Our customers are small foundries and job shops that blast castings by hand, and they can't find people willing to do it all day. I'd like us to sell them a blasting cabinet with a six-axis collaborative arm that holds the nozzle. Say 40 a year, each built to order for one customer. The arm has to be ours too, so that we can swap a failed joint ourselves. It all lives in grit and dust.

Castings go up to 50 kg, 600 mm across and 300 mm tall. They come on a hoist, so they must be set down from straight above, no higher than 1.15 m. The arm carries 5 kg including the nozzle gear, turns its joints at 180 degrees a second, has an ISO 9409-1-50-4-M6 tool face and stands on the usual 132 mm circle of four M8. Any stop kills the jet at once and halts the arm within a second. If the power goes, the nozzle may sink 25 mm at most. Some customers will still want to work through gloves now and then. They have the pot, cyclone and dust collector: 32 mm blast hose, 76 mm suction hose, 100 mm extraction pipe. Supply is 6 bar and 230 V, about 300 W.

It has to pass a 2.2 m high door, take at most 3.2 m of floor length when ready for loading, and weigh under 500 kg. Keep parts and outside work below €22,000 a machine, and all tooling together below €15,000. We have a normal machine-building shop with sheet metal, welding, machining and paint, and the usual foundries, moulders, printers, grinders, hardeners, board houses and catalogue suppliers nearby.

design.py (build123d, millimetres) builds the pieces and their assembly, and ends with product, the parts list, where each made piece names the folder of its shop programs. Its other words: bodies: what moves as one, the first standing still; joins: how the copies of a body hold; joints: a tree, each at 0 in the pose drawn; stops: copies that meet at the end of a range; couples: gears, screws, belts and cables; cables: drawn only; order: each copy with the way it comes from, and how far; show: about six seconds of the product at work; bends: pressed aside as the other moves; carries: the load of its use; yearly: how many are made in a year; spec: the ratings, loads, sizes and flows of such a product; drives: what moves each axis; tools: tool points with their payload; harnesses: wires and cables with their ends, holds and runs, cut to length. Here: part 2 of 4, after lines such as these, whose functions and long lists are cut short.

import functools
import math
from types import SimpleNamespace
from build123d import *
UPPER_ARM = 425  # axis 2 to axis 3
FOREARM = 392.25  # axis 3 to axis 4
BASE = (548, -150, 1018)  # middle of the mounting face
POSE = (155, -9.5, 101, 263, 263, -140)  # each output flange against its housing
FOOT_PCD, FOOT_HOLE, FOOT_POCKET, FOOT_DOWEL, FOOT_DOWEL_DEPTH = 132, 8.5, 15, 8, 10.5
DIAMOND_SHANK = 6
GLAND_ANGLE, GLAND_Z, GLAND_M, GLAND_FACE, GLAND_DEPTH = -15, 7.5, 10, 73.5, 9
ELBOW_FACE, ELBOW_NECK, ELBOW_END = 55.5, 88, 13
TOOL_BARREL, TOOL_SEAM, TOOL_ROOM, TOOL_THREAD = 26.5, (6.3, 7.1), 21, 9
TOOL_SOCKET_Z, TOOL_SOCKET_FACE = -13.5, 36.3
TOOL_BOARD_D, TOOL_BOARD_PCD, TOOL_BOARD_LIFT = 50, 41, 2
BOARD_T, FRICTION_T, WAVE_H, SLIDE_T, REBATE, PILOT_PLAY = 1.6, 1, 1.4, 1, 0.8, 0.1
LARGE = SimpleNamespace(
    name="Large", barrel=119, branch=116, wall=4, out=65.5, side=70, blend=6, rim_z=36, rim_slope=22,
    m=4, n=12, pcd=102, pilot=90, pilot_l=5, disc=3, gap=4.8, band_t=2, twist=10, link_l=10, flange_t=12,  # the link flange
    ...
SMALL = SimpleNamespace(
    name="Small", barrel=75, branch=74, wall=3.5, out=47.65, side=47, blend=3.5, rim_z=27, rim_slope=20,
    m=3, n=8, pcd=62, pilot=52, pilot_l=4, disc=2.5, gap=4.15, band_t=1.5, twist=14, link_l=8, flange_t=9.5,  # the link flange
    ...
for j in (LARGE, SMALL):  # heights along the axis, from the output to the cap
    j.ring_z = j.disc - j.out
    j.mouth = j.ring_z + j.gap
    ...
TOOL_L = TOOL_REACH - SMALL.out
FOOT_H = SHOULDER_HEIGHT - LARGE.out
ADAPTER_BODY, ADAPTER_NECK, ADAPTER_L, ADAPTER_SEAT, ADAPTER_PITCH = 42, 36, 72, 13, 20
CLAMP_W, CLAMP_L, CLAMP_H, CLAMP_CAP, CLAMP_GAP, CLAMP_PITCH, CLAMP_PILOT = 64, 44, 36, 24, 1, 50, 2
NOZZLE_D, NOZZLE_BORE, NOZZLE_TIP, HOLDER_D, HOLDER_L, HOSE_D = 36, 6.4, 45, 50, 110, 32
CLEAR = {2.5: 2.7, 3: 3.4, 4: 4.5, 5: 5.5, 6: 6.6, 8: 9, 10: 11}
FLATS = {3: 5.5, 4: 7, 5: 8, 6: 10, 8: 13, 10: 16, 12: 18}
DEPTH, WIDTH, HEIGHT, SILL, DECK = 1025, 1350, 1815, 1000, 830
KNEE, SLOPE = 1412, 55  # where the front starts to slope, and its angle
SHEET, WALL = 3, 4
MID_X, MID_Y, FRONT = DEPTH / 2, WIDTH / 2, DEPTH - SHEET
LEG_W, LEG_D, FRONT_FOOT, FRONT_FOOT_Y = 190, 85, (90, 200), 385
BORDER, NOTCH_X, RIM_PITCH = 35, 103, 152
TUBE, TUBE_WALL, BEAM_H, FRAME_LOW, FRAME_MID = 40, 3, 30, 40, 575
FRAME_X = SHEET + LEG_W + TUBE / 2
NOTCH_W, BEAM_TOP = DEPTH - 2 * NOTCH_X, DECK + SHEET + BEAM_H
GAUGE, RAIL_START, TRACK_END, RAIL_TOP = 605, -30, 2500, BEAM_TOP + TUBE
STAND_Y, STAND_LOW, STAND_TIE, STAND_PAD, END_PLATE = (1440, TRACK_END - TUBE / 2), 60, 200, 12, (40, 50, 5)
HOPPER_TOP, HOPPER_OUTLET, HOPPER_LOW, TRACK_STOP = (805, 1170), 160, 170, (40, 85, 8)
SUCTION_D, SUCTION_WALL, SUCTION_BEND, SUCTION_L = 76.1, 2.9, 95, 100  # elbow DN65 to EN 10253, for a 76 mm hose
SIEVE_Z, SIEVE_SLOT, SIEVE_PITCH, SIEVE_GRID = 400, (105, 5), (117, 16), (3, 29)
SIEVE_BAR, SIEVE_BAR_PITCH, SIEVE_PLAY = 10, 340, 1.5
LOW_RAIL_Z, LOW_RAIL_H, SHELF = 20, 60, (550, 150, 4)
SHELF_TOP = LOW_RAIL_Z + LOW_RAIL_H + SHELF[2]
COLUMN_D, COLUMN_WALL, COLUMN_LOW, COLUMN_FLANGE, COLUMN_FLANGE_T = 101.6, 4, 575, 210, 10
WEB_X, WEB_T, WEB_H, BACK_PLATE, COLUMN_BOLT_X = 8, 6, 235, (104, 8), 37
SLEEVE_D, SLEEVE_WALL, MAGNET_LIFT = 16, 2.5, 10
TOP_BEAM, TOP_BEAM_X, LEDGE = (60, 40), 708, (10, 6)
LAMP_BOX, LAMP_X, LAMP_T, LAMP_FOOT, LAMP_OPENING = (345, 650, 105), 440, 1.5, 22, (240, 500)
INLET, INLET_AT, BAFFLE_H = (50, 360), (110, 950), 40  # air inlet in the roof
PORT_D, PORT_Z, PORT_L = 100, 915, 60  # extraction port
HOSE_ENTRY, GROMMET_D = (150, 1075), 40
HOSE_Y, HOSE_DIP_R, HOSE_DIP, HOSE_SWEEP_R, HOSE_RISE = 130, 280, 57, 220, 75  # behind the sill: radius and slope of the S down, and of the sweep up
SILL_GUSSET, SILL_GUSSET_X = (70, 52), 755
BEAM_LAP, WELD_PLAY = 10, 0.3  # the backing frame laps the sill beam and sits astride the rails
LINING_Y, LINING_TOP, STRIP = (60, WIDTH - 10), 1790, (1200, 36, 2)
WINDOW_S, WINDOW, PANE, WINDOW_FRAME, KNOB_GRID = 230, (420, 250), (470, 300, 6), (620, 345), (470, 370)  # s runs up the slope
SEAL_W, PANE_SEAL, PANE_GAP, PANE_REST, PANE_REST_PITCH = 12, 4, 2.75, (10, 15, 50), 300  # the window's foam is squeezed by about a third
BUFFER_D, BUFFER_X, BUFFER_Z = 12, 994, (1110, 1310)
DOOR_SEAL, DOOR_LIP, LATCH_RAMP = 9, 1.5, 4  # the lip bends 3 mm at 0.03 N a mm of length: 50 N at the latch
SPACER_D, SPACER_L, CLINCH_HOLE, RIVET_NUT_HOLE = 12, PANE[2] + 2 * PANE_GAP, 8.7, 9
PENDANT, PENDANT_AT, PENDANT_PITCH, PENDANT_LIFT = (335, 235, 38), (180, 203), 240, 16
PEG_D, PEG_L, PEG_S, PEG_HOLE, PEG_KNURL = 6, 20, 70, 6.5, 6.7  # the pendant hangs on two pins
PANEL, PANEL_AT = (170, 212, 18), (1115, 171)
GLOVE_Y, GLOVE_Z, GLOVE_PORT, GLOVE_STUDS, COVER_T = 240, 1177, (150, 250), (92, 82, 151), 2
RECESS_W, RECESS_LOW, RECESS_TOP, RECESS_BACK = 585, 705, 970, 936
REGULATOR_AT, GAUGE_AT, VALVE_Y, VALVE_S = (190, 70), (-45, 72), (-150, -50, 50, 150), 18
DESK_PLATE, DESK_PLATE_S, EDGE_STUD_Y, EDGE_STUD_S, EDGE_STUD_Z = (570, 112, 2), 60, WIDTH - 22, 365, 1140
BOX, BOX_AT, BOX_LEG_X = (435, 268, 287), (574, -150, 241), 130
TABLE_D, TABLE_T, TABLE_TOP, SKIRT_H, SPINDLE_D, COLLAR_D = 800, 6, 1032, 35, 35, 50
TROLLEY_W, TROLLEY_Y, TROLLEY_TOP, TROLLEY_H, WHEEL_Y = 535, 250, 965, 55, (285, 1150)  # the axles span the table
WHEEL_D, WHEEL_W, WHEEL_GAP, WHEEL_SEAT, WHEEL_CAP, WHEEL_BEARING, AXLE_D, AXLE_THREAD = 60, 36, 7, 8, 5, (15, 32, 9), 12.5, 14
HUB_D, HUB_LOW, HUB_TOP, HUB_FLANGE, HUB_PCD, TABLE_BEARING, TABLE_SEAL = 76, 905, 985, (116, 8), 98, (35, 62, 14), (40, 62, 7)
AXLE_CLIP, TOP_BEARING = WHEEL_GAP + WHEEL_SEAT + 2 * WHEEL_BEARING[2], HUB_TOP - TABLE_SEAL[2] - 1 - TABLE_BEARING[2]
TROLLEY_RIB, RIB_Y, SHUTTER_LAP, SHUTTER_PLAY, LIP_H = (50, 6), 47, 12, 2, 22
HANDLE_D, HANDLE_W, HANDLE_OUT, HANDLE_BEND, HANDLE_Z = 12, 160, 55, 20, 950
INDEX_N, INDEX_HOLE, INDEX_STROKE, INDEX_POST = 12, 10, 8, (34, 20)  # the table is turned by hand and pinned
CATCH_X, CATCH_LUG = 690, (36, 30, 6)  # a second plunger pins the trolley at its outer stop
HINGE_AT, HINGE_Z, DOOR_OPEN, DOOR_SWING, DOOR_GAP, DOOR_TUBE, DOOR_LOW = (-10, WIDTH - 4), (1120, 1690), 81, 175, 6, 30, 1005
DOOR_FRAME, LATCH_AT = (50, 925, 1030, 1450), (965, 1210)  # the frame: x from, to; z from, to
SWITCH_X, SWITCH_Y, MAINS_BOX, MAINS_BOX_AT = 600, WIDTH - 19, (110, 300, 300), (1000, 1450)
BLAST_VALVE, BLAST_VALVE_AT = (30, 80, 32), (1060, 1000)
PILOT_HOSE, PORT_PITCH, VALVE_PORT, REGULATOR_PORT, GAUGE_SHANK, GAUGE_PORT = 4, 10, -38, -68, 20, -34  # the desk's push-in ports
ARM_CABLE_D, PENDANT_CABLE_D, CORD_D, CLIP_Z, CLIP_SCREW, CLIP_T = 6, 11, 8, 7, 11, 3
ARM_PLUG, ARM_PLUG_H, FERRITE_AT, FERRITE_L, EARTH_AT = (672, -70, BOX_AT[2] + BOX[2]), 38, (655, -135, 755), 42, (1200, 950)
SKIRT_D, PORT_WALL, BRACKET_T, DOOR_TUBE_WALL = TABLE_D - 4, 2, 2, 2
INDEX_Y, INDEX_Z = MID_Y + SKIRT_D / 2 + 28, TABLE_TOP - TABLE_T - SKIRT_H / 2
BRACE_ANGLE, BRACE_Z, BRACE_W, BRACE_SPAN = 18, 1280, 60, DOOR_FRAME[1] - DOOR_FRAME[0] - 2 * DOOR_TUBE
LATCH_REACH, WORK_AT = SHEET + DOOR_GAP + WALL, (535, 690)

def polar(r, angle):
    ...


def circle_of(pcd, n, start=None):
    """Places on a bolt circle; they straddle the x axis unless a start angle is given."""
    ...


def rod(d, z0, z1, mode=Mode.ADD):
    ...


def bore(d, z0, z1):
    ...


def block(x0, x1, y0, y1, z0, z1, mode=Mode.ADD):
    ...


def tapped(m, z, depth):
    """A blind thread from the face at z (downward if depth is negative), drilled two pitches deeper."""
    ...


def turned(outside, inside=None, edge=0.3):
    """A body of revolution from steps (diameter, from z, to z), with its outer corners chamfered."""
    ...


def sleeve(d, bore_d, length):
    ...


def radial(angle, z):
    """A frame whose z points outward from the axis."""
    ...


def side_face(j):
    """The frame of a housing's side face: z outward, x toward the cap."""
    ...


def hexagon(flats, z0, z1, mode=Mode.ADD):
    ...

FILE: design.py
@functools.cache
def make_hex_bolt(m, length):
    """ISO 4017"""
    with BuildPart() as bolt:
        rod(m, -length, 0)
        hexagon(FLATS[m], 0, {3: 2, 4: 2.8, 10: 6.4}[m])
    return bolt.part


def flange_head(m, height):
    turned([({6: 14.2, 8: 18}[m], 0, 1.1), (FLATS[m] - 1, 2.2, 2.2)], edge=0)
    hexagon(FLATS[m], 0, height)


@functools.cache
def make_flange_bolt(m, length):
    """DIN 6921"""
    with BuildPart() as bolt:
        flange_head(m, {6: 6.6, 8: 8.1}[m])
        rod(m, -length, 0)
    return bolt.part


@functools.cache
def make_flange_nut(m):
    """DIN 6923"""
    with BuildPart() as nut:
        flange_head(m, m)
        bore(m, 0, m)
    return nut.part


@functools.cache
def make_lock_nut(m):
    """ISO 10511"""
    height, collar = {4: (3.2, 5), 5: (4.7, 6.2), 10: (8.4, 11.4)}[m]
    with BuildPart() as nut:
        hexagon(FLATS[m], 0, height)
        rod(0.9 * FLATS[m], height, collar)
        bore(m, 0, collar)
    return nut.part


@functools.cache
def make_stud(m, length):
    """Self-clinching; its head lies flush in the sheet's far face."""
    with BuildPart() as stud:
        turned([(m, 0, length - 0.12 * m), (0.76 * m, length, length)], edge=0)
    return stud.part


def make_clinch_nut():
    with BuildPart() as nut:
        turned([(CLINCH_HOLE, -0.9, 0), (11, 0, 4)], [(6, -0.9, 4)], 0)
    return nut.part


def make_rivet_nut():
    """As set, with its collar folded behind the tube's wall."""
    with BuildPart() as nut:
        turned([(RIVET_NUT_HOLE, -11, -4.5), (12, -4.5, -TUBE_WALL), (RIVET_NUT_HOLE, -TUBE_WALL, 0)], [(6, -11, -4.5), (7.2, -4.5, 0)], 0)
    return nut.part


@functools.cache
def make_nut(m, flats, height):
    with BuildPart() as nut:
        hexagon(flats, 0, height)
        bore(m, 0, height)
    return nut.part


def make_set_screw(m, length):
    """ISO 4026"""
    with BuildPart() as screw:
        rod(m, -length, 0)
        hexagon({2: 0.9, 3: 1.5}[m], 1 - m, 0, Mode.SUBTRACT)
    return screw.part


def make_dowel(d, length):
    """ISO 2338"""
    with BuildPart() as pin:
        turned([(d, 0, length)])
    return pin.part


def make_diamond_pin():
    """DIN 6321 C; relieved toward the foot's round dowel, so that the distance between the two may stray."""
    with BuildPart() as pin:
        turned([(FOOT_DOWEL, 0, 4), (FOOT_DOWEL - 3, 10, 10)])
        with BuildSketch():
            Polygon((5.8, 0), (0, 3.3), (-5.8, 0), (0, -3.3))
        extrude(amount=10, mode=Mode.INTERSECT)
        turned([(DIAMOND_SHANK, -6, 0)])
    return pin.part


def make_standoff(m, length, stud):
    with BuildPart() as post:
        hexagon(FLATS[m], 0, length)
        rod(m, -stud, 0)
        bore(m, length - min(stud, length - 2), length)
    return post.part


def raceway(d, outer, width, play):
    """The row of balls as a ridge on the inner ring"""
    shoulder, crest, low = d + 0.32 * (outer - d) + 5 * play, d + 0.7 * (outer - d) + play, 0.3 * width - play / 2
    return [(shoulder, 0, low), (crest, low, width - low), (shoulder, width - low, width)]


def make_bearing_inner(d, outer, width):
    with BuildPart() as ring:
        turned(raceway(d, outer, width, 0), [(d, 0, width)])
    return ring.part


def make_bearing_outer(d, outer, width):
    with BuildPart() as ring:
        turned([(outer, 0, width)], raceway(d, outer, width, 0.1))
    return ring.part


def make_shaft_seal(d, outer, width):
    wall = (outer - d) / 7
    with BuildPart() as seal:
        turned([(outer, 0, width)], [(d, 0, width)])
        with BuildSketch():  # the open side faces the gear's grease
            Circle(outer / 2 - wall)
            Circle(d / 2 + wall, mode=Mode.SUBTRACT)
        extrude(amount=width - 1.2, mode=Mode.SUBTRACT)
    return seal.part


def make_o_ring(bore_d, cord):
    with BuildPart() as ring:
        Torus((bore_d + cord) / 2, cord / 2)
    return ring.part


def make_wave_washer(bore_d, outer, t, waves, height=WAVE_H):
    rise = (height - t) / 2
    wave = lambda r: Edge.make_spline([(*polar(r, a), rise + polar(rise, waves * a)[0]) for a in range(0, 360, 15)], periodic=True)
    with BuildPart() as washer:
        extrude(Face.make_surface_from_curves(wave(bore_d / 2), wave(outer / 2)), amount=t, dir=(0, 0, 1))
    return washer.part


def make_circlip(groove, t, lug):
    """DIN 471, sprung into its groove."""
    r = groove / 2
    with BuildPart() as clip:
        with BuildSketch():
            with Locations((0, 0.13 * lug)):
                Circle(r + 0.55 * lug)
            Rectangle(3 * lug, r + lug, align=(Align.CENTER, Align.MAX))
            Circle(r + lug - 0.05, mode=Mode.INTERSECT)
            Circle(r, mode=Mode.SUBTRACT)
            Rectangle(0.8 * lug, 2 * r + lug, align=(Align.CENTER, Align.MAX), mode=Mode.SUBTRACT)
            with Locations(*[(side * 0.95 * lug, -math.sqrt((r + lug / 2) ** 2 - (0.95 * lug) ** 2)) for side in (-1, 1)]):
                Circle(0.22 * lug, mode=Mode.SUBTRACT)
        extrude(amount=t)
    return clip.part


# ---------------------------------------------------------------- Cabinet: frames and hole patterns
def side_outline(inset, low):
    """The chamber's section, so far inside its outer faces."""
    run, half = 1 / math.tan(math.radians(SLOPE)), math.radians(SLOPE) / 2
    knee = KNEE - inset * math.tan(math.pi / 4 - half)
    return [(inset, low), (DEPTH - inset, low), (DEPTH - inset, knee), (DEPTH - inset - (HEIGHT - inset - knee) * run, HEIGHT - inset), (inset, HEIGHT - inset)]


ON_SLOPE = Location(Plane((DEPTH, 0, KNEE), x_dir=(0, 1, 0), z_dir=(math.sin(math.radians(SLOPE)), 0, math.cos(math.radians(SLOPE)))))
ON_WINDOW, ON_PENDANT, ON_PANEL = (ON_SLOPE * Pos(*at) for at in ((MID_Y, WINDOW_S), PENDANT_AT, PANEL_AT))
ON_DESK = Location(Plane((FRONT, 0, RECESS_LOW), x_dir=(0, 1, 0), z_dir=(1, 0, 1)))  # the sloping floor of the recess


def grid(w, h):
    return [(a * w / 2, b * h / 2) for a in (-1, 1) for b in (-1, 1)]


def rim_bolts():
    corners = [Vector(p) for p in side_outline(BORDER / 2 + 2, SILL + BORDER / 2)]
    places = []
    for a, b, n in zip(corners, corners[1:] + corners[:1], (7, 3, 4, 5, 6)):
        pitch = RIM_PITCH if n > 3 else (b - a).length / 2 - 22
        places += [tuple((a + b) / 2 + (b - a).normalized() * pitch * (k - (n - 1) / 2))[:2] for k in range(n)]
    return places


BLANK_BOLTS = [(x, 14) for x in (-375, -256, -128, 0, 128, 256, 375)] + [(side * 388, z) for side in (-1, 1) for z in (64, 116)]
GLOVE_STUD_PLACES = [(side * GLOVE_Y + y, z) for side in (-1, 1) for y, z in grid(2 * GLOVE_STUDS[0], 2 * GLOVE_STUDS[1]) + [(0, -GLOVE_STUDS[2]), (0, GLOVE_STUDS[2])]]
STRIP_AT, STRIP_BOLTS = (LINING_Y[1] - STRIP[0] / 2, LINING_TOP - STRIP[1] / 2), (-480, 0, 480)
LAMP_SCREWS, LAMP_BOX_SCREWS = grid(LAMP_OPENING[0] + 50, LAMP_OPENING[1] - 60), grid(LAMP_BOX[0] + LAMP_FOOT + 2, LAMP_BOX[1] - 120)
MAINS_BOLTS, PENDANT_PEGS = grid(MAINS_BOX[1] + 24, MAINS_BOX[2] - 40), [(side * PENDANT_PITCH / 2, PEG_S) for side in (-1, 1)]
VALVE_STUDS, DESK_SCREWS = [(-24, 0), (24, 0)], [(y, DESK_PLATE_S + s) for y, s in grid(DESK_PLATE[0] - 24, DESK_PLATE[1] - 30)]
DESK_HOLES = [(REGULATOR_AT, 52.5), (GAUGE_AT, 13.5), *[((y, VALVE_S), 12.3) for y in VALVE_Y], *[(place, CLEAR[5]) for place in DESK_SCREWS]]
PANEL_SCREWS, SWITCH_SCREWS = grid(PANEL[0] - 16, PANEL[1] - 16), [(-22, 0), (22, 0)]
BOX_BOLTS, SHELF_BOLTS = [(BOX_AT[0] + side * (BOX_LEG_X + 18), y) for side in (-1, 1) for y in (96, 140)], [(MID_X + side * 235, TUBE + 18) for side in (-1, 1)]
FOOT, ROOF, BACK = Pos(*BASE), Pos(0, 0, HEIGHT), Location(Plane((0, 0, 0), x_dir=(0, -1, 0), z_dir=(-1, 0, 0)))
ROOF_CLIPS = [ROOF * Pos(x, y) * Rot(0, 0, 90) for y in (32, WIDTH - 40, PANEL_AT[0] + 110) for x in (460, 100)]  # lamp, door switch, panel
BACK_CLIPS = [Pos(0, y, z) * BACK * Rot(0, 0, turn) for y, z, turn in ((170, 1640, 150), (600, 1180, 90), (820, 845, 90), (330, 845, 90), (820, 822, 270), (330, 822, 270))]
CLIPS, INDEX_ANGLES = ROOF_CLIPS + BACK_CLIPS, [360 * (k + 0.5) / INDEX_N for k in range(INDEX_N)]


def folded(points, t, plane=Plane.XY):
    """The section of a folded sheet, from its middle line; the inside radius is one thickness."""
    with BuildSketch(plane) as section:
        with BuildLine():
            FilletPolyline(*points, radius=1.5 * t)
        trace(line_width=t)
    return section.sketch


def box_tube(w, h, length, wall=TUBE_WALL):
    """Hollow section along z, about its middle."""
    with BuildPart() as tube:
        with BuildSketch():
            RectangleRounded(w, h, wall)
            Rectangle(w - 2 * wall, h - 2 * wall, mode=Mode.SUBTRACT)
        extrude(amount=length / 2, both=True)
    return tube.part


def plate(w, h, t):
    with BuildPart() as sheet:
        block(-w / 2, w / 2, -h / 2, h / 2, 0, t)
    return sheet.part


# ---------------------------------------------------------------- Cabinet: the weldment (MIG)
def make_leg():
    x = (LEG_W - SHEET) / 2
    with BuildPart() as leg:
        extrude(folded([(-x, LEG_D), (-x, SHEET / 2), (x, SHEET / 2), (x, LEG_D)], SHEET), amount=DECK, dir=(0, 0, 1))
    return leg.part


def make_deck():
    with BuildPart() as deck:
        with BuildSketch():
            Rectangle(DEPTH - 2 * SHEET, WIDTH)
            Rectangle(HOPPER_TOP[0] - 4, HOPPER_TOP[1] - 4, mode=Mode.SUBTRACT)
            with Locations((MID_X, 0)):
                Rectangle(2 * (DEPTH - RECESS_BACK + SHEET), RECESS_W + 2 * SHEET, mode=Mode.SUBTRACT)
        extrude(amount=SHEET)
    return deck.part


def hopper_wall(top, across):
    fall = math.hypot(DECK - HOPPER_LOW, (across - HOPPER_OUTLET) / 2)
    with BuildPart() as wall:
        with BuildSketch():
            Polygon((-HOPPER_OUTLET / 2, 0), (HOPPER_OUTLET / 2, 0), (top / 2, fall), (-top / 2, fall), align=None)
        extrude(amount=SHEET)
    return wall.part


def hopper_place(angle, across):
    lean = math.degrees(math.atan2((across - HOPPER_OUTLET) / 2, DECK - HOPPER_LOW))
    return Pos(MID_X, MID_Y, HOPPER_LOW) * Rot(0, 0, angle) * Pos(0, -HOPPER_OUTLET / 2, 0) * Rot(90 + lean, 0, 0)


def make_hopper_end():
    return hopper_wall(*HOPPER_TOP)


def make_hopper_side():
    return hopper_wall(*HOPPER_TOP[::-1])


def make_hopper_floor():
    with BuildPart() as floor:
        add(plate(HOPPER_OUTLET, HOPPER_OUTLET, SHEET))
        bore(SUCTION_D - 2 * SUCTION_WALL, 0, SHEET)
    return floor.part


def make_suction_spigot():
    """The cyclone's hose is clamped on here, and draws the spent abrasive off as it falls"""
    return sleeve(SUCTION_D, SUCTION_D - 2 * SUCTION_WALL, SUCTION_L)


def hopper_size(z):
    return [HOPPER_OUTLET + (top - HOPPER_OUTLET) * (z - HOPPER_LOW) / (DECK - HOPPER_LOW) for top in HOPPER_TOP]


def make_sieve_bar():
    """Mitred to the hopper's sides"""
    x, long, short = SIEVE_BAR / 2, hopper_size(SIEVE_Z)[0] / 2, hopper_size(SIEVE_Z - SIEVE_BAR)[0] / 2
    with BuildPart() as bar:
        with BuildSketch(Plane.XZ):
            Polygon((-x, -long), (x, -short), (x, short), (-x, long), align=None)
        extrude(amount=x, both=True)
    return bar.part


def make_sieve():
    """Lies loose on two bars, and keeps scale and dropped parts out of the hose"""
    with BuildPart() as sieve:
        with BuildSketch():
            RectangleRounded(*[round(size - 2 * SIEVE_PLAY) for size in hopper_size(SIEVE_Z)], 10)
            with GridLocations(*SIEVE_PITCH, *SIEVE_GRID):
                SlotOverall(*SIEVE_SLOT, mode=Mode.SUBTRACT)
        extrude(amount=COVER_T)
    return sieve.part


def side_wall(sill, notch_top):
    with BuildSketch() as outline:
        Polygon(*side_outline(SHEET, DECK + SHEET), align=None)
        fillet(outline.vertices().filter_by_position(Axis.Y, SILL, HEIGHT).filter_by_position(Axis.X, MID_X, DEPTH), 2 * SHEET)
        Polygon(*side_outline(BORDER + SHEET, sill), align=None, mode=Mode.SUBTRACT)
        with Locations((MID_X, DECK)):
            Rectangle(NOTCH_W, 2 * (notch_top - DECK), mode=Mode.SUBTRACT)
    return outline.sketch


def make_arm_wall():
    with BuildPart() as wall:
        extrude(side_wall(SILL + BORDER, SILL), amount=WALL)
        with Locations(*rim_bolts()):
            bore(CLEAR[8], 0, WALL)
    return wall.part


def make_door_wall():
    with BuildPart() as wall:
        extrude(side_wall(SILL + LIP_H, SILL + BORDER), amount=WALL)
    return wall.part


def make_back_wall():
    with BuildPart() as wall:
        block(0, WIDTH, DECK - 30, HEIGHT - SHEET, 0, SHEET)
        for at, d in [(HOSE_ENTRY, GROMMET_D), ((MID_Y, PORT_Z), PORT_D - 2 * PORT_WALL)] + [((STRIP_AT[0] + y, STRIP_AT[1]), CLINCH_HOLE) for y in STRIP_BOLTS]:
            with Locations(at):
                bore(d, 0, SHEET)
        with Locations(MAINS_BOX_AT), Locations(*MAINS_BOLTS):
            bore(6, 0, SHEET)
        with Locations(*[tuple((clip * Pos(CLIP_SCREW, 0)).position)[1:] for clip in BACK_CLIPS]):
            bore(4, 0, SHEET)
        with Locations(BLAST_VALVE_AT), Locations(*VALVE_STUDS):
            bore(4, 0, SHEET)
        with Locations(EARTH_AT):
            bore(5, 0, SHEET)
    return wall.part


def make_hood():
    """Roof, slope and upper front in one."""
    line = side_outline(SHEET / 2, SILL + LEDGE[1] / 2)[1:4] + [(0, HEIGHT - SHEET / 2)]
    with BuildPart() as hood:
        extrude(folded(line, SHEET, Plane.XZ), amount=WIDTH, dir=(0, 1, 0))
        with BuildSketch(Plane(ON_SLOPE)):
            with Locations((MID_Y, WINDOW_S)):
                RectangleRounded(*WINDOW, 45)
                with Locations(*grid(*KNOB_GRID)):
                    Circle(3)
            with Locations(PANEL_AT), Locations(*PANEL_SCREWS):
                Circle(2.5)
            with Locations((EDGE_STUD_Y, EDGE_STUD_S)):
                Circle(3)
        with BuildSketch(Plane.YZ.offset(DEPTH)):
            with Locations((MID_Y - GLOVE_Y, GLOVE_Z), (MID_Y + GLOVE_Y, GLOVE_Z)):  # glove ports
                SlotOverall(*GLOVE_PORT[::-1], rotation=90)
            with Locations((MID_Y, GLOVE_Z)), Locations(*GLOVE_STUD_PLACES):
                Circle(3)
            with Locations((EDGE_STUD_Y, EDGE_STUD_Z)):
                Circle(3)
        with BuildSketch(Plane.XY.offset(HEIGHT)):
            with Locations((LAMP_X, MID_Y)):
                RectangleRounded(*LAMP_OPENING, 10)
                with Locations(*LAMP_SCREWS, *LAMP_BOX_SCREWS):
                    Circle(3)
            with Locations(INLET_AT):
                RectangleRounded(*INLET, 10)
            with Locations((SWITCH_X, SWITCH_Y)), Locations(*SWITCH_SCREWS):
                Circle(2.5)
            with Locations(*[tuple((clip * Pos(CLIP_SCREW, 0)).position)[:2] for clip in ROOF_CLIPS]):
                Circle(2)
        extrude(amount=-SHEET, mode=Mode.SUBTRACT)
    return hood.part


def make_front_panel():
    half = [(MID_Y, SILL - LEDGE[1] / 2), (MID_Y, 0), (MID_Y - LEG_D, 0), (MID_Y - LEG_D, 92), (FRONT_FOOT_Y - 15, 92), (FRONT_FOOT_Y - 35, 116)]
    with BuildPart() as panel:
        with BuildSketch():
            Polygon(*[(-y, z) for y, z in half], *half[::-1], align=None)
            with Locations((0, (RECESS_LOW + RECESS_TOP) / 2)):
                Rectangle(RECESS_W, RECESS_TOP - RECESS_LOW, mode=Mode.SUBTRACT)
        extrude(amount=SHEET)
    return panel.part


def make_front_foot():
    return plate(*FRONT_FOOT, WALL)


def make_ledge():
    return plate(*LEDGE, WIDTH)


def make_recess_desk():
    t, skew = SHEET / 2, SHEET / 2 * math.sqrt(0.5)
    line = [(FRONT - skew, RECESS_LOW - skew), (RECESS_BACK - t, RECESS_LOW + FRONT - RECESS_BACK + t - 2 * skew), (RECESS_BACK - t, RECESS_TOP + t), (FRONT, RECESS_TOP + t)]
    with BuildPart() as desk:
        extrude(folded(line, SHEET, Plane.XZ), amount=RECESS_W / 2, both=True)
        for at, d in DESK_HOLES:
            with Locations(ON_DESK * Pos(*at)):
                bore(d, -SHEET, 0)
    return desk.part


def make_desk_plate():
    with BuildPart() as face:
        with BuildSketch():
            with Locations((0, DESK_PLATE_S)):
                RectangleRounded(*DESK_PLATE[:2], 4)
            for at, d in DESK_HOLES:
                with Locations(at):
                    Circle(d / 2, mode=Mode.SUBTRACT)
        extrude(amount=DESK_PLATE[2])
    return face.part


def make_recess_cheek():
    back, low = RECESS_BACK - SHEET, RECESS_LOW - 2 * SHEET
    with BuildPart() as cheek:
        with BuildSketch():
            Polygon((FRONT, low), (FRONT, RECESS_TOP + SHEET), (back, RECESS_TOP + SHEET), (back, low + FRONT - back), align=None)
        extrude(amount=SHEET)
    return cheek.part


def make_top_beam():
    return box_tube(*TOP_BEAM, WIDTH - 2 * SHEET)


def make_beam_cap():
    return plate(*TOP_BEAM, SHEET)


def make_inlet_baffle():
    x = INLET[0]
    with BuildPart() as baffle:
        extrude(folded([(-x, 0), (-x, BAFFLE_H), (x, BAFFLE_H), (x, 0)], SHEET, Plane.XZ), amount=INLET[1] / 2 + 60, both=True)
    return baffle.part


def make_extraction_port():
    return sleeve(PORT_D, PORT_D - 2 * PORT_WALL, PORT_L)


def make_sill_beam():
    return box_tube(BEAM_H, TUBE, NOTCH_W)


def make_sill_cheek():
    return plate(TUBE, SILL - BEAM_TOP, SHEET)


def blank_outline(w, below, above, beside=1, over=1):
    """Fills the notch under the sill but for the gaps below and above it, and beside and over the two rails."""
    with BuildSketch() as outline:
        with Locations((0, below)):
            Rectangle(w, SILL - BEAM_TOP - below - above, align=(Align.CENTER, Align.MIN))
        with Locations((-GAUGE / 2, 0), (GAUGE / 2, 0)):
            Rectangle(TUBE + 2 * beside, 2 * (TUBE + over), mode=Mode.SUBTRACT)
    return outline.sketch


def make_sill_lid():
    """Roofs the recess under the sill, from the arm wall to the backing frame; its seams are welded tight"""
    return plate(NOTCH_W, TUBE, SHEET)


def make_sill_gusset():
    with BuildPart() as gusset:
        with BuildSketch():
            Polygon((0, 0), (SILL_GUSSET[0], 0), (SILL_GUSSET[0], SILL_GUSSET[1] / 2), (10, SILL_GUSSET[1]), (0, SILL_GUSSET[1]), align=None)
        extrude(amount=SHEET)
    return gusset.part


def make_backing_frame():
    with BuildPart() as frame:
        extrude(blank_outline(NOTCH_W, -BEAM_LAP, 0, WELD_PLAY, 0), amount=WALL)
        block(-GAUGE / 2 + 60, GAUGE / 2 - 60, 30, 105, 0, WALL, Mode.SUBTRACT)
        with Locations(*BLANK_BOLTS):
            bore(CLINCH_HOLE, 0, WALL)
    return frame.part


def make_hose_guide():
    """Two of them lead the blast hose over the rail and in one wide sweep up behind the sill"""
    r = GROMMET_D / 2 + 10
    with BuildPart() as guide:
        with BuildSketch():
            Circle(r)
            Rectangle(2 * r, HOSE_Y - TUBE - WALL, align=(Align.CENTER, Align.MAX))
            Circle(GROMMET_D / 2, mode=Mode.SUBTRACT)
        extrude(amount=SHEET)
    return guide.part


def make_blanking_plate():
    with BuildPart() as blank:
        extrude(blank_outline(NOTCH_W - 2 * SHEET - 8, 1, 1), amount=SHEET)
        with Locations(*BLANK_BOLTS):
            bore(7, 0, SHEET)
    return blank.part


def make_frame_post():
    return box_tube(TUBE, TUBE, DECK - FRAME_LOW)


def make_frame_rail():
    with BuildPart() as rail:
        add(box_tube(TUBE, TUBE, DEPTH - 2 * FRAME_X - TUBE))
        with Locations(*[Pos(0, 0, BASE[0] - MID_X + side * COLUMN_BOLT_X) * Rot(90, 0, 0) for side in (-1, 1)]):
            bore(SLEEVE_D, -TUBE, TUBE)
    return rail.part


def make_rail_sleeve():
    """Keeps a column bolt from crushing the rail"""
    return sleeve(SLEEVE_D, SLEEVE_D - 2 * SLEEVE_WALL, TUBE)


def make_low_rail():
    with BuildPart() as rail:
        add(box_tube(LOW_RAIL_H, TUBE, DEPTH - 2 * FRAME_X + TUBE))
        with Locations(*[Pos(0, y - 1.5 * TUBE, x - MID_X) * Rot(0, -90, 0) for x, y in SHELF_BOLTS]):
            bore(RIVET_NUT_HOLE, 0, LOW_RAIL_H)
    return rail.part


def make_shelf():
    with BuildPart() as shelf:
        add(plate(*SHELF))
        with Locations((-MID_X, -TUBE - 1 - SHELF[1] / 2)):
            with Locations(*SHELF_BOLTS):
                bore(7, 0, SHELF[2])
            with Locations(*BOX_BOLTS):
                bore(CLINCH_HOLE, 0, SHELF[2])
        with Locations((-15, 0), (75, 0)):
            bore(45, 0, SHELF[2])
    return shelf.part


def make_rail():
    return box_tube(TUBE, TUBE, TRACK_END - TUBE - RAIL_START)


def make_rail_end():
    with BuildPart() as end:
        with BuildSketch() as outline:
            Rectangle(*END_PLATE[:2], align=(Align.CENTER, Align.MIN))
            fillet(outline.vertices().group_by(Axis.Y)[-1], 10)
            with Locations((0, 28)):
                Circle(7, mode=Mode.SUBTRACT)
        extrude(amount=END_PLATE[2])
    return end.part


def make_track_stop():
    return plate(*TRACK_STOP)


def make_stand_beam():
    return box_tube(TUBE, TUBE, GAUGE + TUBE)


def make_stand_leg():
    return box_tube(TUBE, TUBE, BEAM_TOP - STAND_LOW)


def make_stand_tie():
    return box_tube(TUBE, TUBE, STAND_Y[1] - STAND_Y[0] - TUBE)


def make_stand_pad():
    with BuildPart() as pad:
        add(plate(TUBE, TUBE, STAND_PAD))
        bore(12, 0, STAND_PAD)
    return pad.part


def make_pendant_bracket():
    x, top = PENDANT_PITCH / 2 + 20, PENDANT_LIFT - 1
    with BuildPart() as bracket:
        extrude(folded([(-x, 0), (-x, top), (x, top), (x, 0)], BRACKET_T, Plane.XZ), amount=PENDANT[1] / 2 + 16, both=True)
        with Locations(*PENDANT_PEGS):
            bore(PEG_HOLE, top - 1, top + 1)
    return bracket.part


def make_pendant_peg():
    """Pressed in from behind: the knurl bites into the sheet, and the head stops on it."""
    with BuildPart() as peg:
        turned([(8.2, -0.5, 0), (PEG_KNURL, 0, BRACKET_T - 0.2), (PEG_D, BRACKET_T, PEG_L - 2), (PEG_D - 2, PEG_L, PEG_L)], edge=0)
    return peg.part


# ---------------------------------------------------------------- Cabinet: column
def make_column_tube():
    return sleeve(COLUMN_D, COLUMN_D - 2 * COLUMN_WALL, BASE[2] - COLUMN_FLANGE_T - COLUMN_LOW)


def make_column_cap():
    with BuildPart() as lid:
        rod(COLUMN_D - COLUMN_WALL, -SHEET, 0)
    return lid.part


def make_column_flange():
    with BuildPart() as flange:
        rod(COLUMN_FLANGE, -COLUMN_FLANGE_T, 0)
        bore(60, -COLUMN_FLANGE_T, 0)  # room for the wires' bend
        with Locations(*circle_of(FOOT_PCD, 4)):
            bore(8, -COLUMN_FLANGE_T, 0)
        for place, d in zip(circle_of(FOOT_PCD, 2), (FOOT_DOWEL, DIAMOND_SHANK)):
            with Locations(place):
                bore(d - 0.02, -COLUMN_FLANGE_T, 0)
    return flange.part


WEB_W = -BASE[1] - BACK_PLATE[1] - math.sqrt(COLUMN_D**2 / 4 - WEB_X**2)


def make_column_web():
    return plate(WEB_W, WEB_H, WEB_T)


def make_column_plate():
    pitch = DECK - TUBE / 2 - FRAME_MID
    with BuildPart() as back:
        with BuildSketch():
            RectangleRounded(BACK_PLATE[0], pitch + TUBE, 4)
            with Locations(*grid(2 * COLUMN_BOLT_X, pitch)):
                Circle(CLEAR[10] / 2, mode=Mode.SUBTRACT)
        extrude(amount=BACK_PLATE[1])
    return back.part


# ---------------------------------------------------------------- Cabinet: covers, window, lamp box, lining
def make_rim():
    """Clamps the soft jacket that shuts this side round the arm during blasting; the jacket is left off"""
    with BuildPart() as rim:
        with BuildSketch():
            Polygon(*side_outline(0, SILL), align=None)
            Polygon(*side_outline(BORDER + SHEET, SILL + BORDER), align=None, mode=Mode.SUBTRACT)
            with Locations(*rim_bolts()):
                Circle(CLEAR[8] / 2, mode=Mode.SUBTRACT)
        extrude(amount=SHEET)
    return rim.part


def make_glove_cover():
    quarter = [(GLOVE_Y + 120, 105), (GLOVE_Y + 85, 150), (GLOVE_Y + 30, 169), (GLOVE_Y - 30, 169), (GLOVE_Y - 85, 150), (GLOVE_Y - 112, 110)]
    top = quarter + [(-y, z) for y, z in quarter[::-1]]
    with BuildPart() as cover:
        with BuildSketch() as outline:
            Polygon(*top, *[(-y, -z) for y, z in top], align=None)
            fillet(outline.vertices(), 25)
            with Locations(*GLOVE_STUD_PLACES):
                Circle(4.25, mode=Mode.SUBTRACT)
        extrude(amount=COVER_T)
    return cover.part


def make_window_seal():
    with BuildPart() as seal:
        with BuildSketch():
            RectangleRounded(*PANE[:2], 40)
            RectangleRounded(PANE[0] - 2 * SEAL_W, PANE[1] - 2 * SEAL_W, 40 - SEAL_W, mode=Mode.SUBTRACT)
        extrude(amount=PANE_SEAL)
    return seal.part


def make_pane_rest():
    """The loose pane stands on two of these while the frame is off"""
    return plate(*PANE_REST)


def make_window_spacer():
    """The knobs draw the frame down on these, not on the glass"""
    return sleeve(SPACER_D, SPACER_D - 2 * SLEEVE_WALL, SPACER_L)


def make_window_frame():
    with BuildPart() as frame:
        with BuildSketch():
            RectangleRounded(*WINDOW_FRAME, 10)
            with Locations(*grid(*KNOB_GRID)):
                Circle(18)
                Circle(3.5, mode=Mode.SUBTRACT)
            RectangleRounded(WINDOW[0] + 24, WINDOW[1] + 24, 57, mode=Mode.SUBTRACT)
        extrude(amount=WALL)
    return frame.part


def make_lamp_box():
    t = LAMP_T
    x, y, top = (LAMP_BOX[0] - t) / 2, (LAMP_BOX[1] - t) / 2, LAMP_BOX[2] - t / 2
    with BuildPart() as box:
        hat = [(-x - LAMP_FOOT, t / 2), (-x, t / 2), (-x, top), (x, top), (x, t / 2), (x + LAMP_FOOT, t / 2)]
        extrude(folded(hat, t, Plane.XZ), amount=y - 2 * t, both=True)
        extrude(folded([(-y, 0.5), (-y, top), (y, top), (y, 0.5)], t, Plane.YZ), amount=x - 2 * t, both=True)
        block(90, 110, -y - t, -y + t, 0, 22, Mode.SUBTRACT)  # for the lamp's cord
        with Locations(*LAMP_BOX_SCREWS):
            bore(7, 0, t)
    return box.part


def make_lining():
    with BuildPart() as lining:
        block(*LINING_Y, SILL, LINING_TOP, 0, SHEET)
        for at, d in [(HOSE_ENTRY, GROMMET_D + 14)] + [((STRIP_AT[0] + y, STRIP_AT[1]), 8) for y in STRIP_BOLTS]:
            with Locations(at):
                bore(d, 0, SHEET)
    return lining.part

def make_lining_strip():
    with BuildPart() as strip:
        with BuildSketch():
            RectangleRounded(*STRIP[:2], 2)
            with GridLocations(60, 0, 19, 1):
                SlotOverall(28, 7, mode=Mode.SUBTRACT)
        extrude(amount=STRIP[2])
    return strip.part


# ---------------------------------------------------------------- Trolley and turntable
def make_trolley():
    x, top = (TROLLEY_W - WALL) / 2, -WALL / 2
    with BuildPart() as trolley:
        extrude(folded([(-x, -TROLLEY_H), (-x, top), (x, top), (x, -TROLLEY_H)], WALL, Plane.XZ.offset(MID_Y - TROLLEY_Y)), amount=WIDTH - TROLLEY_Y, dir=(0, 1, 0))
        bore(HUB_D + 0.4, -WALL, 0)
        with Locations(*circle_of(HUB_PCD, 4)):
            bore(7, -WALL, 0)
        with Locations(*[Pos(0, y - MID_Y, RAIL_TOP + WHEEL_D / 2 - TROLLEY_TOP) * Rot(0, 90, 0) for y in WHEEL_Y]):
            bore(AXLE_D + 0.3, -TROLLEY_W, TROLLEY_W)
        with BuildSketch():  # spent abrasive falls through
            with Locations((0, -245), (0, 245), (0, 515)), GridLocations(240, 0, 2, 1):
                RectangleRounded(190, 220, 20)
        extrude(amount=-WALL, mode=Mode.SUBTRACT)
    return trolley.part


def make_shutter():
    """Laps the notch up to the door's seal, and stops the trolley"""
    with BuildPart() as shutter:
        extrude(blank_outline(NOTCH_W + 2 * SHUTTER_LAP, -SHUTTER_LAP, SILL - DOOR_LOW - 1, SHUTTER_PLAY, SHUTTER_PLAY), amount=SHEET)
    return shutter.part


def make_shutter_lip():
    """Flush with the wall: the sill for the door's seal, by which the shut door also keeps the trolley in"""
    return plate(NOTCH_W - 2 * SHUTTER_PLAY, 2 * LIP_H, WALL)


def make_trolley_handle():
    x = HANDLE_W / 2
    with BuildPart() as handle:
        with BuildLine() as bow:
            FilletPolyline((-x, 0), (-x, HANDLE_OUT), (x, HANDLE_OUT), (x, 0), radius=HANDLE_BEND)
        with BuildSketch(Plane.XZ):
            with Locations((-x, 0)):
                Circle(HANDLE_D / 2)
        sweep(path=bow.line)
    return handle.part


def make_catch_lug():
    with BuildPart() as lug:
        with BuildSketch() as outline:
            Rectangle(*CATCH_LUG[:2], align=(Align.MIN, Align.CENTER))
            fillet(outline.vertices().group_by(Axis.X)[-1], 10)
            with Locations((TUBE / 2, 0)):
                Circle(INDEX_HOLE / 2, mode=Mode.SUBTRACT)
        extrude(amount=CATCH_LUG[2])
    return lug.part


def make_trolley_rib():
    with BuildPart() as rib:  # one on each side of the hub
        with BuildSketch() as outline:
            Rectangle(TROLLEY_W - 2 * WALL - 1, TROLLEY_RIB[0], align=(Align.CENTER, Align.MAX))
            chamfer(outline.vertices().group_by(Axis.Y)[-1], 2 * WALL)
        extrude(amount=TROLLEY_RIB[1])
    return rib.part


def make_index_post():
    with BuildPart() as post:
        with BuildSketch() as outline:
            with Locations((0, TROLLEY_TOP - INDEX_Z)):
                Rectangle(INDEX_POST[0], INDEX_Z - TROLLEY_TOP + 18, align=(Align.CENTER, Align.MIN))
            fillet(outline.vertices().group_by(Axis.Y)[-1], 12)
            Circle(8, mode=Mode.SUBTRACT)  # M16 x 1.5
        extrude(amount=INDEX_POST[1])
    return post.part


def make_axle():
    """Bolted to the trolley's side. Its collar and neck make a labyrinth with the wheel; the bearings slide on"""
    d, seat, clip = WHEEL_BEARING[0] - 0.01, WHEEL_GAP + WHEEL_SEAT, AXLE_CLIP
    with BuildPart() as axle:
        turned([(AXLE_D, 0.5 - WALL, 0), (34, 0, WHEEL_GAP - 0.6), (20, WHEEL_GAP - 0.6, seat), (d, seat, clip), (14.3, clip, clip + 1.1), (d, clip + 1.1, clip + 3.5)])
        tapped(8, 0.5 - WALL, AXLE_THREAD)
    return axle.part


def make_wheel():
    """Steel, on the rail's bare top: the work's static charge goes to earth through the bearings"""
    outer = WHEEL_BEARING[1]
    with BuildPart() as wheel:
        turned([(WHEEL_D + 12, 0, 7), (WHEEL_D, 7, WHEEL_W)], [(21, 0, WHEEL_SEAT - 1), (outer - 4, WHEEL_SEAT - 1, WHEEL_SEAT), (outer - 0.02, WHEEL_SEAT, WHEEL_W)], 0.8)
    return wheel.part


def make_table_hub():
    """Bolted on, so that no weld pulls its seats"""
    length, deck, upper, (_, outer, width) = HUB_TOP - HUB_LOW, TROLLEY_TOP - HUB_LOW, TOP_BEARING - HUB_LOW, TABLE_BEARING
    with BuildPart() as hub:
        turned([(HUB_D, 0, deck), (HUB_FLANGE[0], deck, deck + HUB_FLANGE[1]), (HUB_D, deck + HUB_FLANGE[1], length)],
               [(outer - 0.01, 0, width), (outer - 6, width, upper), (outer - 0.01, upper, length)], 0.5)
        with Locations(*circle_of(HUB_PCD, 4)):
            bore(6, 0, length)
    return hub.part


def make_spindle():
    """Slides into both bearings, so that the table lifts out; its disc roofs the hub and throws the grit off the seal"""
    shoulder, disc, top = TOP_BEARING + TABLE_BEARING[2] - HUB_LOW, HUB_TOP + 1 - HUB_LOW, TABLE_TOP - TABLE_T - HUB_LOW
    with BuildPart() as spindle:
        turned([(SPINDLE_D - 0.01, -5, -2), (33, -2, -0.2), (SPINDLE_D - 0.01, -0.2, shoulder), (TABLE_SEAL[0], shoulder, disc), (HUB_D + 6, disc, top - SKIRT_H),
                (COLLAR_D, top - SKIRT_H, top), (20, top, top + TABLE_T - 1)], edge=0.4)
    return spindle.part


def make_table():
    with BuildPart() as table:
        with BuildSketch():
            Circle(TABLE_D / 2)
            Circle(10.2, mode=Mode.SUBTRACT)
            for r, n in ((110, 8), (190, 16), (270, 24), (350, 32)):
                with PolarLocations(r, n, 180 / n):
                    SlotOverall(56, 10, mode=Mode.SUBTRACT)
        extrude(amount=TABLE_T)
    return table.part


def make_table_skirt():
    with BuildPart() as skirt:
        add(sleeve(SKIRT_D, SKIRT_D - 2 * SHEET, SKIRT_H))
        with Locations(*[radial(angle, SKIRT_H / 2) for angle in INDEX_ANGLES]):
            bore(INDEX_HOLE, SKIRT_D / 2 - 2 * SHEET, SKIRT_D / 2)
    return skirt.part


RIB_L = (SKIRT_D - COLLAR_D) / 2 - SHEET - 0.1


def make_table_rib():
    return plate(RIB_L, SKIRT_H, WALL)


# ---------------------------------------------------------------- Door, drawn shut, in the plane of the side wall
def make_door_leaf():
    with BuildPart() as leaf:
        with BuildSketch():
            Polygon(*side_outline(0, DOOR_LOW), align=None)
            with Locations(*[(0, z + 21) for z in HINGE_Z]):
                Rectangle(40, 60)
            with Locations((SWITCH_X, HEIGHT)):
                Rectangle(70, 44)
                with Locations(*[(x, MAGNET_LIFT) for x, _ in SWITCH_SCREWS]):
                    Circle(CLEAR[5] / 2, mode=Mode.SUBTRACT)
            with Locations(LATCH_AT):
                Circle(11.2, mode=Mode.SUBTRACT)
        extrude(amount=SHEET)
    return leaf.part


def make_door_seal():
    """A lip profile on a flat foot, mitred at the corners; the lip leans toward the chamber."""
    ring = lambda inset, z: Wire.make_polygon([(x, y, z) for x, y in side_outline(SEAL_W + inset, DOOR_LOW + 1 + inset)])
    skin = lambda *steps: Solid.make_loft([ring(*step) for step in steps], ruled=True)
    with BuildPart() as seal:
        add(skin((0, 0), (0, DOOR_LIP), (SEAL_W - 2 * DOOR_LIP, DOOR_SEAL)))
        add(skin((SEAL_W, 0), (SEAL_W, DOOR_LIP - 0.5), (2 * DOOR_LIP, DOOR_LIP), (SEAL_W - DOOR_LIP, DOOR_SEAL)), mode=Mode.SUBTRACT)
    return seal.part


def make_door_rail():
    return box_tube(DOOR_TUBE, DOOR_TUBE, BRACE_SPAN, DOOR_TUBE_WALL)


def make_latch_stile():
    return box_tube(DOOR_TUBE, DOOR_TUBE, DOOR_FRAME[3] - DOOR_FRAME[2], DOOR_TUBE_WALL)


def make_hinge_stile():
    return box_tube(DOOR_TUBE, DOOR_TUBE, HEIGHT - DOOR_FRAME[0] - DOOR_FRAME[2], DOOR_TUBE_WALL)


def make_door_brace():
    with BuildPart() as brace:
        add(box_tube(BRACE_W, DOOR_TUBE, 2 * BRACE_SPAN, DOOR_TUBE_WALL))
        Box(BRACE_SPAN, BRACE_SPAN, BRACE_SPAN, rotation=(0, BRACE_ANGLE, 0), mode=Mode.INTERSECT)  # both ends are mitred
    return brace.part


def door_lining(side):
    """Fills the leaf's field below (-1) or above (1) the brace, 2 mm clear of the bars."""
    lean, x0, x1 = math.radians(BRACE_ANGLE), DOOR_FRAME[0] + DOOR_TUBE + 2, DOOR_FRAME[1] - DOOR_TUBE - 2
    rise, edge = (x1 - x0) / 2 * math.tan(lean), BRACE_Z + side * (BRACE_W / 2 + 2) / math.cos(lean)
    far = HEIGHT if side > 0 else DOOR_FRAME[2] + DOOR_TUBE + 2
    field = [(x0, edge - rise), (x1, edge + rise), (x1, far), (x0, far)]
    with BuildPart() as lining:
        with BuildSketch():
            Polygon(*side_outline(BORDER + SHEET + 2, SILL), align=None)
            Polygon(*field[::side], align=None, mode=Mode.INTERSECT)
        extrude(amount=SHEET)
    return lining.part


def make_lower_door_lining():
    return door_lining(-1)


def make_upper_door_lining():
    return door_lining(1)


# ---------------------------------------------------------------- Cabinet: bought units
def make_door_buffer():
    with BuildPart() as buffer:
        turned([(BUFFER_D, 0, 1), (BUFFER_D - 3, DOOR_GAP, DOOR_GAP)], edge=0)
    return buffer.part


def make_hinge_pin_half():
    with BuildPart() as half:
        turned([(8, -40, -40), (16, -34, 0), (9, 0, 25)])
        block(5, 10, -2, 2, -33, 0)
        block(7, 10, -36, 2, -50, -12)
    return half.part


def make_hinge_eye_half():
    with BuildPart() as half:
        turned([(16, 0, 34), (8, 40, 40)], [(9.1, 0, 26), (0, 26, 40)])
        block(-2, 2, 5, 10, 0, 33)
    return half.part


def make_latch_body():
    with BuildPart() as body:
        turned([(28, -4, 0), (22, 0, LATCH_REACH - 0.2)], [(12.1, -4, LATCH_REACH - 0.2)])
    return body.part


def make_latch_handle():
    with BuildPart() as handle:
        turned([(20, -35, -4.1), (12, -4.1, LATCH_REACH)])
        with BuildSketch(Plane.XY.offset(-35)):
            SlotOverall(80, 14)
        extrude(amount=12)
        block(-4, 4, -4, 4, LATCH_REACH, LATCH_REACH + 3.5)
        bore(6, LATCH_REACH - 10, LATCH_REACH + 3.5)
    return handle.part


def make_latch_tongue():
    """Its leading wing is bent up as a ramp, which draws the door in against its seal."""
    with BuildPart() as tongue:
        with BuildSketch(Plane.XY.offset(LATCH_REACH)):
            Circle(10)
            Rectangle(20, 44, align=(Align.CENTER, Align.MAX))
            Rectangle(8.1, 8.1, mode=Mode.SUBTRACT)
        extrude(amount=4)
        with BuildSketch(Plane.XZ.offset(16)):
            with Locations((10, LATCH_REACH)):
                Polygon((0, 0), (10, LATCH_RAMP), (10, LATCH_RAMP + 4), (0, 4), align=None)
        extrude(amount=28)
    return tongue.part


def make_workpiece():
    """A worm gear case on its foot, with the motor flange toward the arm."""
    with BuildPart() as case:
        with BuildSketch():
            RectangleRounded(135, 200, 15)
        extrude(amount=35)
        with BuildSketch():
            RectangleRounded(112, 165, 30)
        extrude(amount=150)
        with Locations(Pos(0, 0, 160) * Rot(90, 0, 0)):
            rod(130, -95, 110)
            rod(142, 110, 124)
            with PolarLocations(74, 4, 30):
                rod(24, 110, 124)
                bore(9, 110, 124)
            bore(112, 85, 124)
            bore(112, -95, 70)
            bore(36, 0, 124)
        block(-44, 44, -68, 68, 0, 135, Mode.SUBTRACT)
    return case.part


def switch_case(height):
    with BuildPart() as case:
        with BuildSketch():
            RectangleRounded(60, 18, 3)
            with Locations(*SWITCH_SCREWS):
                Circle(CLEAR[5] / 2, mode=Mode.SUBTRACT)
        extrude(amount=height)
    return case.part


def make_door_switch():
    return switch_case(13)


def make_door_magnet():
    return switch_case(9)


def make_pane():
    with BuildPart() as pane:
        with BuildSketch():
            RectangleRounded(*PANE[:2], 20)
        extrude(amount=PANE[2])
    return pane.part


def make_lamp():
    with BuildPart() as lamp:
        add(plate(LAMP_OPENING[0] + 70, LAMP_OPENING[1] + 40, 6))
        add(plate(LAMP_OPENING[0] + 10, LAMP_OPENING[1] + 10, 45))
        with Locations(*LAMP_SCREWS):
            bore(7, 0, 6)
    return lamp.part


def make_star_knob():
    """DIN 6336"""
    with BuildPart() as knob:
        turned([(12, 0, 10), (32, 13, 19), (27, 21, 21)])
        bore(6, 0, 12)
        with PolarLocations(18, 7):
            bore(10, 10, 21)
    return knob.part


def make_index_body():
    with BuildPart() as body:
        turned([(16, -26, 0)], edge=0.9)
        hexagon(19, 0, 8)
        bore(8.06, -26, 8)
    return body.part


def make_index_pin():
    with BuildPart() as pin:
        turned([(8, -26 - INDEX_STROKE, 8), (19, 8, 16), (31, 25, 30), (18, 37, 37)], edge=0.6)
    return pin.part


def make_stand_foot():
    with BuildPart() as foot:
        turned([(60, 0, 6), (22, 16, 22), (12, 22, 102)])
    return foot.part


def make_suction_elbow():
    with BuildPart() as elbow:
        with BuildSketch():
            Circle(SUCTION_D / 2)
            Circle(SUCTION_D / 2 - SUCTION_WALL, mode=Mode.SUBTRACT)
        revolve(axis=Axis((-SUCTION_BEND, 0, 0), (0, 1, 0)), revolution_arc=90)
    return elbow.part


def make_wheel_cap():
    with BuildPart() as lid:
        turned([(WHEEL_BEARING[1], 0, WHEEL_CAP)], [(WHEEL_BEARING[1] - 4, 0, WHEEL_CAP - 1.5), (0, WHEEL_CAP - 1.5, WHEEL_CAP)])
    return lid.part


def make_blast_valve():
    """Coil above, valve below, on a foot; both push-in ports face down"""
    w, h, d = BLAST_VALVE
    with BuildPart() as valve:
        add(plate(w + 32, 20, CLIP_T))
        block(-w / 2, w / 2, -h / 2, 0, 0, d)
        block(-11, 11, 0, h / 2, CLIP_T, d)
        with Locations((0, -h / 4)):  # the vent's silencer
            rod(11, d, d + 12)
        with Locations(*VALVE_STUDS):
            bore(CLEAR[4], 0, CLIP_T)
    return valve.part


def make_grommet():
    with BuildPart() as grommet:
        turned([(GROMMET_D + 8, -3, 0), (GROMMET_D, 0, SHEET), (GROMMET_D + 2.4, SHEET, SHEET + 1), (GROMMET_D - 1, SHEET + 4, SHEET + 4)], [(HOSE_D, -3, SHEET + 4)])
    return grommet.part


def push_in_ports(mouth, n):
    """Release collars for the pilot hose, facing down."""
    with GridLocations(PORT_PITCH, 0, n, 1):
        rod(PILOT_HOSE + 5, mouth, mouth + 6)
        bore(PILOT_HOSE, mouth, mouth + 13)


def make_regulator():
    with BuildPart() as regulator:
        turned([(64, REGULATOR_PORT + 6, -SHEET), (52, -SHEET, 14), (44, 14, 18), (50, 18, 68), (42, 75, 75)])
        push_in_ports(REGULATOR_PORT, 2)
        with PolarLocations(26, 12):
            bore(5, 26, 75)
    return regulator.part


def make_gauge():
    with BuildPart() as gauge:
        turned([(13.16, -GAUGE_SHANK, 0), (20, 0, 6), (63, 6, 30), (67, 30, 35)], [(0, -16, 33), (58, 33, 35)], 0.6)
    return gauge.part


def make_gauge_fitting():
    """z = 0 is the end of the gauge's shank, on which its washer seals."""
    mouth = GAUGE_PORT + GAUGE_SHANK
    with BuildPart() as fitting:
        hexagon(17, mouth + 6, 8)
        bore(13.16, 0, 8)
        push_in_ports(mouth, 1)
    return fitting.part


def make_needle_valve():
    with BuildPart() as valve:
        turned([(20, VALVE_PORT + 6, -SHEET), (12, -SHEET, 8), (6, 8, 12), (11.5, 12, 22)])
        push_in_ports(VALVE_PORT, 2)
    return valve.part


def make_control_box():
    """Holds the computer, the safety board and the 48 V supply; the origin is the middle of its lower front edge."""
    w, d, h = BOX
    low = SHELF_TOP - BOX_AT[2]
    with BuildPart() as box:
        block(-w / 2, w / 2, 18, d, 0, h)
        fillet(box.edges().filter_by(Axis.Y), 5)
        for side in (-1, 1):
            with BuildSketch(Plane.YZ.offset(side * BOX_LEG_X - 2)):
                Polygon((215, 0), (195, low), (d + 35, low), (d, 0), align=None)
            extrude(amount=4)
            with Locations((side * (BOX_LEG_X + 15), 0)):
                block(-15, 15, 195, d + 35, low, low + 4)
        with Locations(*[(x - BOX_AT[0], y - BOX_AT[1]) for x, y in BOX_BOLTS]):
            bore(7, low, low + 4)
        with Locations(Pos(42 - w / 2, 0, h / 2) * Rot(90, 0, 0)):  # lock
            rod(24, -18, 0)
            rod(30, 0, 6)
            bore(12, 2, 6)
    return box.part


def make_control_box_door():
    w, _, h = BOX
    with BuildPart() as door:
        block(-w / 2, w / 2, 0, 18, 0, h)
        fillet(door.edges().filter_by(Axis.Y), 5)
        fillet(door.faces().sort_by(Axis.Y)[0].edges(), 2)
        with Locations(Pos(42 - w / 2, 0, h / 2) * Rot(90, 0, 0)):
            bore(24, -18, 6)
    return door.part


SCREEN, SCREEN_AT, PENDANT_STOP, PENDANT_POWER = (248, 186), (-20, 6), (137, 28), (137, 82)


def pendant_outline(inset):
    w, h = PENDANT[0] / 2 - inset, PENDANT[1] / 2 - inset
    with BuildSketch() as outline:
        Polygon((-w, -h), (w - 18, -h), (w, PENDANT_STOP[1]), (w, h), (-w, h), align=None)
        fillet(outline.vertices(), 18 - inset)
    return outline.sketch


def make_pendant_shell():
    with BuildPart() as shell:
        extrude(pendant_outline(0), amount=PENDANT[2] - 3)
        fillet(shell.faces().sort_by(Axis.Z)[0].edges(), 8)
        with Locations(*PENDANT_PEGS):
            bore(PEG_D + 0.6, 0, PEG_L)
        with Locations(Pos(-PENDANT[0] / 2, 0, 20) * Rot(0, 90, 0)), GridLocations(0, 50, 1, 4):  # screw holes in its side
            bore(6, 0, 4)
        with Locations((*PENDANT_STOP, PENDANT[2])):
            add(make_stop_collar(), mode=Mode.SUBTRACT)
    return shell.part


def make_pendant_bezel():
    with BuildPart() as bezel:
        with BuildSketch():
            add(pendant_outline(3))
            with Locations(SCREEN_AT):
                Rectangle(*SCREEN, mode=Mode.SUBTRACT)
            with Locations(PENDANT_STOP):
                Circle(11, mode=Mode.SUBTRACT)
        extrude(amount=3)
        with Locations(PENDANT_POWER):
            rod(20, 3, 5)
            bore(15, 4, 5)
    return bezel.part


def make_pendant_screen():
    return plate(SCREEN[0] - 2.4, SCREEN[1] - 2.4, 1.5)


def make_stop_collar():
    with BuildPart() as collar:
        turned([(26, -9, -6), (22, -6, 0), (38, 0, 4), (30, 12, 12)], [(0, -9, 3), (18, 3, 6), (14, 6, 12)], 0)
    return collar.part


def make_stop_button():
    with BuildPart() as button:
        turned([(18, -9, -6), (14, -6, 0), (24, 0, 6), (40, 8, 20), (30, 25, 25)], edge=0)
        with PolarLocations(21, 16):  # flutes
            bore(4, 6, 25)
        bore(22, 24.4, 25)  # the crown's dish
    return button.part


PANEL_STOP = (55, -55)


def make_operator_panel():
    w, h, t = PANEL
    with BuildPart() as panel:
        with BuildSketch():
            RectangleRounded(w, h, 6)
            with Locations(*PANEL_SCREWS):
                Circle(CLEAR[5] / 2, mode=Mode.SUBTRACT)
        extrude(amount=5)
        block(16 - w / 2, w / 2 - 16, 4 - h / 2, h / 2 - 4, 0, t)
        block(4 - w / 2, w / 2 - 4, 16 - h / 2, h / 2 - 16, 0, t)
        block(-65, 5, 25, 85, t - 1, t, Mode.SUBTRACT)  # display
        with Locations((-55, -55), (-5, -55), (-55, -10), (-5, -10), (45, 45)):  # buttons and selector
            rod(29, t, t + 8)
            rod(22, t, t + 13)
        with Locations((*PANEL_STOP, t)):
            add(make_stop_collar(), mode=Mode.SUBTRACT)
    return panel.part


def make_mains_box():
    d, w, h = MAINS_BOX
    with BuildPart() as box:
        add(plate(w, h, d))
        fillet(box.edges().filter_by(Axis.Z), 6)
        add(plate(w + 48, h - 10, 5))
        with Locations(*MAINS_BOLTS):
            bore(7, 0, 5)
    return box.part


def make_cable_clip():
    """The cable runs along y."""
    with BuildPart() as clip:
        block(-3, CLIP_SCREW + 5, -5, 5, 0, CLIP_T)
        with Locations((CLIP_SCREW, 0)):
            bore(CLEAR[4], 0, CLIP_T)
        with Locations(Pos(0, 0, CLIP_Z) * Rot(90, 0, 0)):
            rod(CORD_D + 3.4, -5, 5)
            bore(CORD_D, -5, 5)
    return clip.part


def make_arm_plug():
    with BuildPart() as plug:
        turned([(38, 0, 24), (30, 32, 32), (14, 32, ARM_PLUG_H)], edge=2)
    return plug.part


def make_ferrite():
    with BuildPart() as ferrite:
        turned([(36, -FERRITE_L / 2, FERRITE_L / 2)], edge=4)
        bore(ARM_CABLE_D, -FERRITE_L, FERRITE_L)
    return ferrite.part


# ---------------------------------------------------------------- Where everything stands
SIZES = (LARGE, LARGE, LARGE, SMALL, SMALL, SMALL)


def chain():
    """The frames of the six housings, of their output flanges, of the upper arm's two flanges and of the elbow bend."""
    on_output = lambda face, k: face * Rot(0, 0, POSE[k]) * Pos(0, 0, SIZES[k].out)
    output = lambda module, k: module * Pos(0, 0, -SIZES[k].out) * Rot(0, 0, POSE[k])
    flanges = [FOOT * Pos(0, 0, FOOT_H)]
    modules = [on_output(flanges[0], 0)]
    flanges.append(modules[0] * side_face(LARGE))
    modules.append(on_output(flanges[1], 1))
    root = modules[1] * side_face(LARGE)
    tip = root * Pos(0, 0, UPPER_ARM - 2 * LARGE.side) * Rot(180, 0, 0)
    modules.append(tip * side_face(LARGE).inverse())
    flanges.append(output(modules[2], 2))
    elbow = flanges[2] * Rot(0, 0, 180) * Pos(0, 0, -ELBOW_FACE)
    modules.append(elbow * Pos(FOREARM, 0, 0) * Rot(0, 180, 0))
    for k in (3, 4, 5):
        flanges.append(output(modules[k], k))
        modules.append(flanges[k] * side_face(SMALL).inverse())
    return modules[:6], flanges, [root, tip], elbow


def curved(frame, radius, angle):
    """The frame at the end of an arc that starts along its z and bends toward its x."""
    return frame * Pos(radius, 0, 0) * Rot(0, angle, 0) * Pos(-radius, 0, 0)


MODULE, FLANGE, UPPER_ENDS, ELBOW = chain()
FORE_ROOT, FORE_END = ELBOW * Pos(ELBOW_NECK, 0, 0) * Rot(0, 90, 0), MODULE[3] * side_face(SMALL)
TOOL = FLANGE[5] * Pos(0, 0, -TOOL_L) * Rot(180, 0, 0)
TOOL_BOARD = FLANGE[5] * Pos(0, 0, TOOL_BOARD_LIFT - TOOL_ROOM)
TOOL_SOCKET = FLANGE[5] * radial(0, TOOL_SOCKET_Z) * Pos(0, 0, TOOL_SOCKET_FACE)
GLAND = FOOT * radial(GLAND_ANGLE, GLAND_Z) * Pos(0, 0, GLAND_FACE)
CLAMP = TOOL * Pos(0, 0, ADAPTER_L + CLAMP_H - CLAMP_PILOT)
NOZZLE = CLAMP * Rot(-90, 0, 0)
HOLDER = NOZZLE * Pos(0, 0, -CLAMP_L / 2)
SEAMS = {"Large": FLANGE[:3], "Small": FLANGE[3:] + [FORE_END]}  # keyhole flanges under a band
PILOTS = {"Large": SEAMS["Large"] + UPPER_ENDS, "Small": SEAMS["Small"]}

ALONG_X, ALONG_Y, FACING_X = Rot(0, 90, 0), Rot(90, 0, 0), Location(Plane.YZ)
ON_LAMP, ON_COVER, ON_MAINS = Pos(LAMP_X, MID_Y, HEIGHT), Pos(DEPTH, MID_Y, GLOVE_Z) * FACING_X, Pos(0, *MAINS_BOX_AT) * BACK
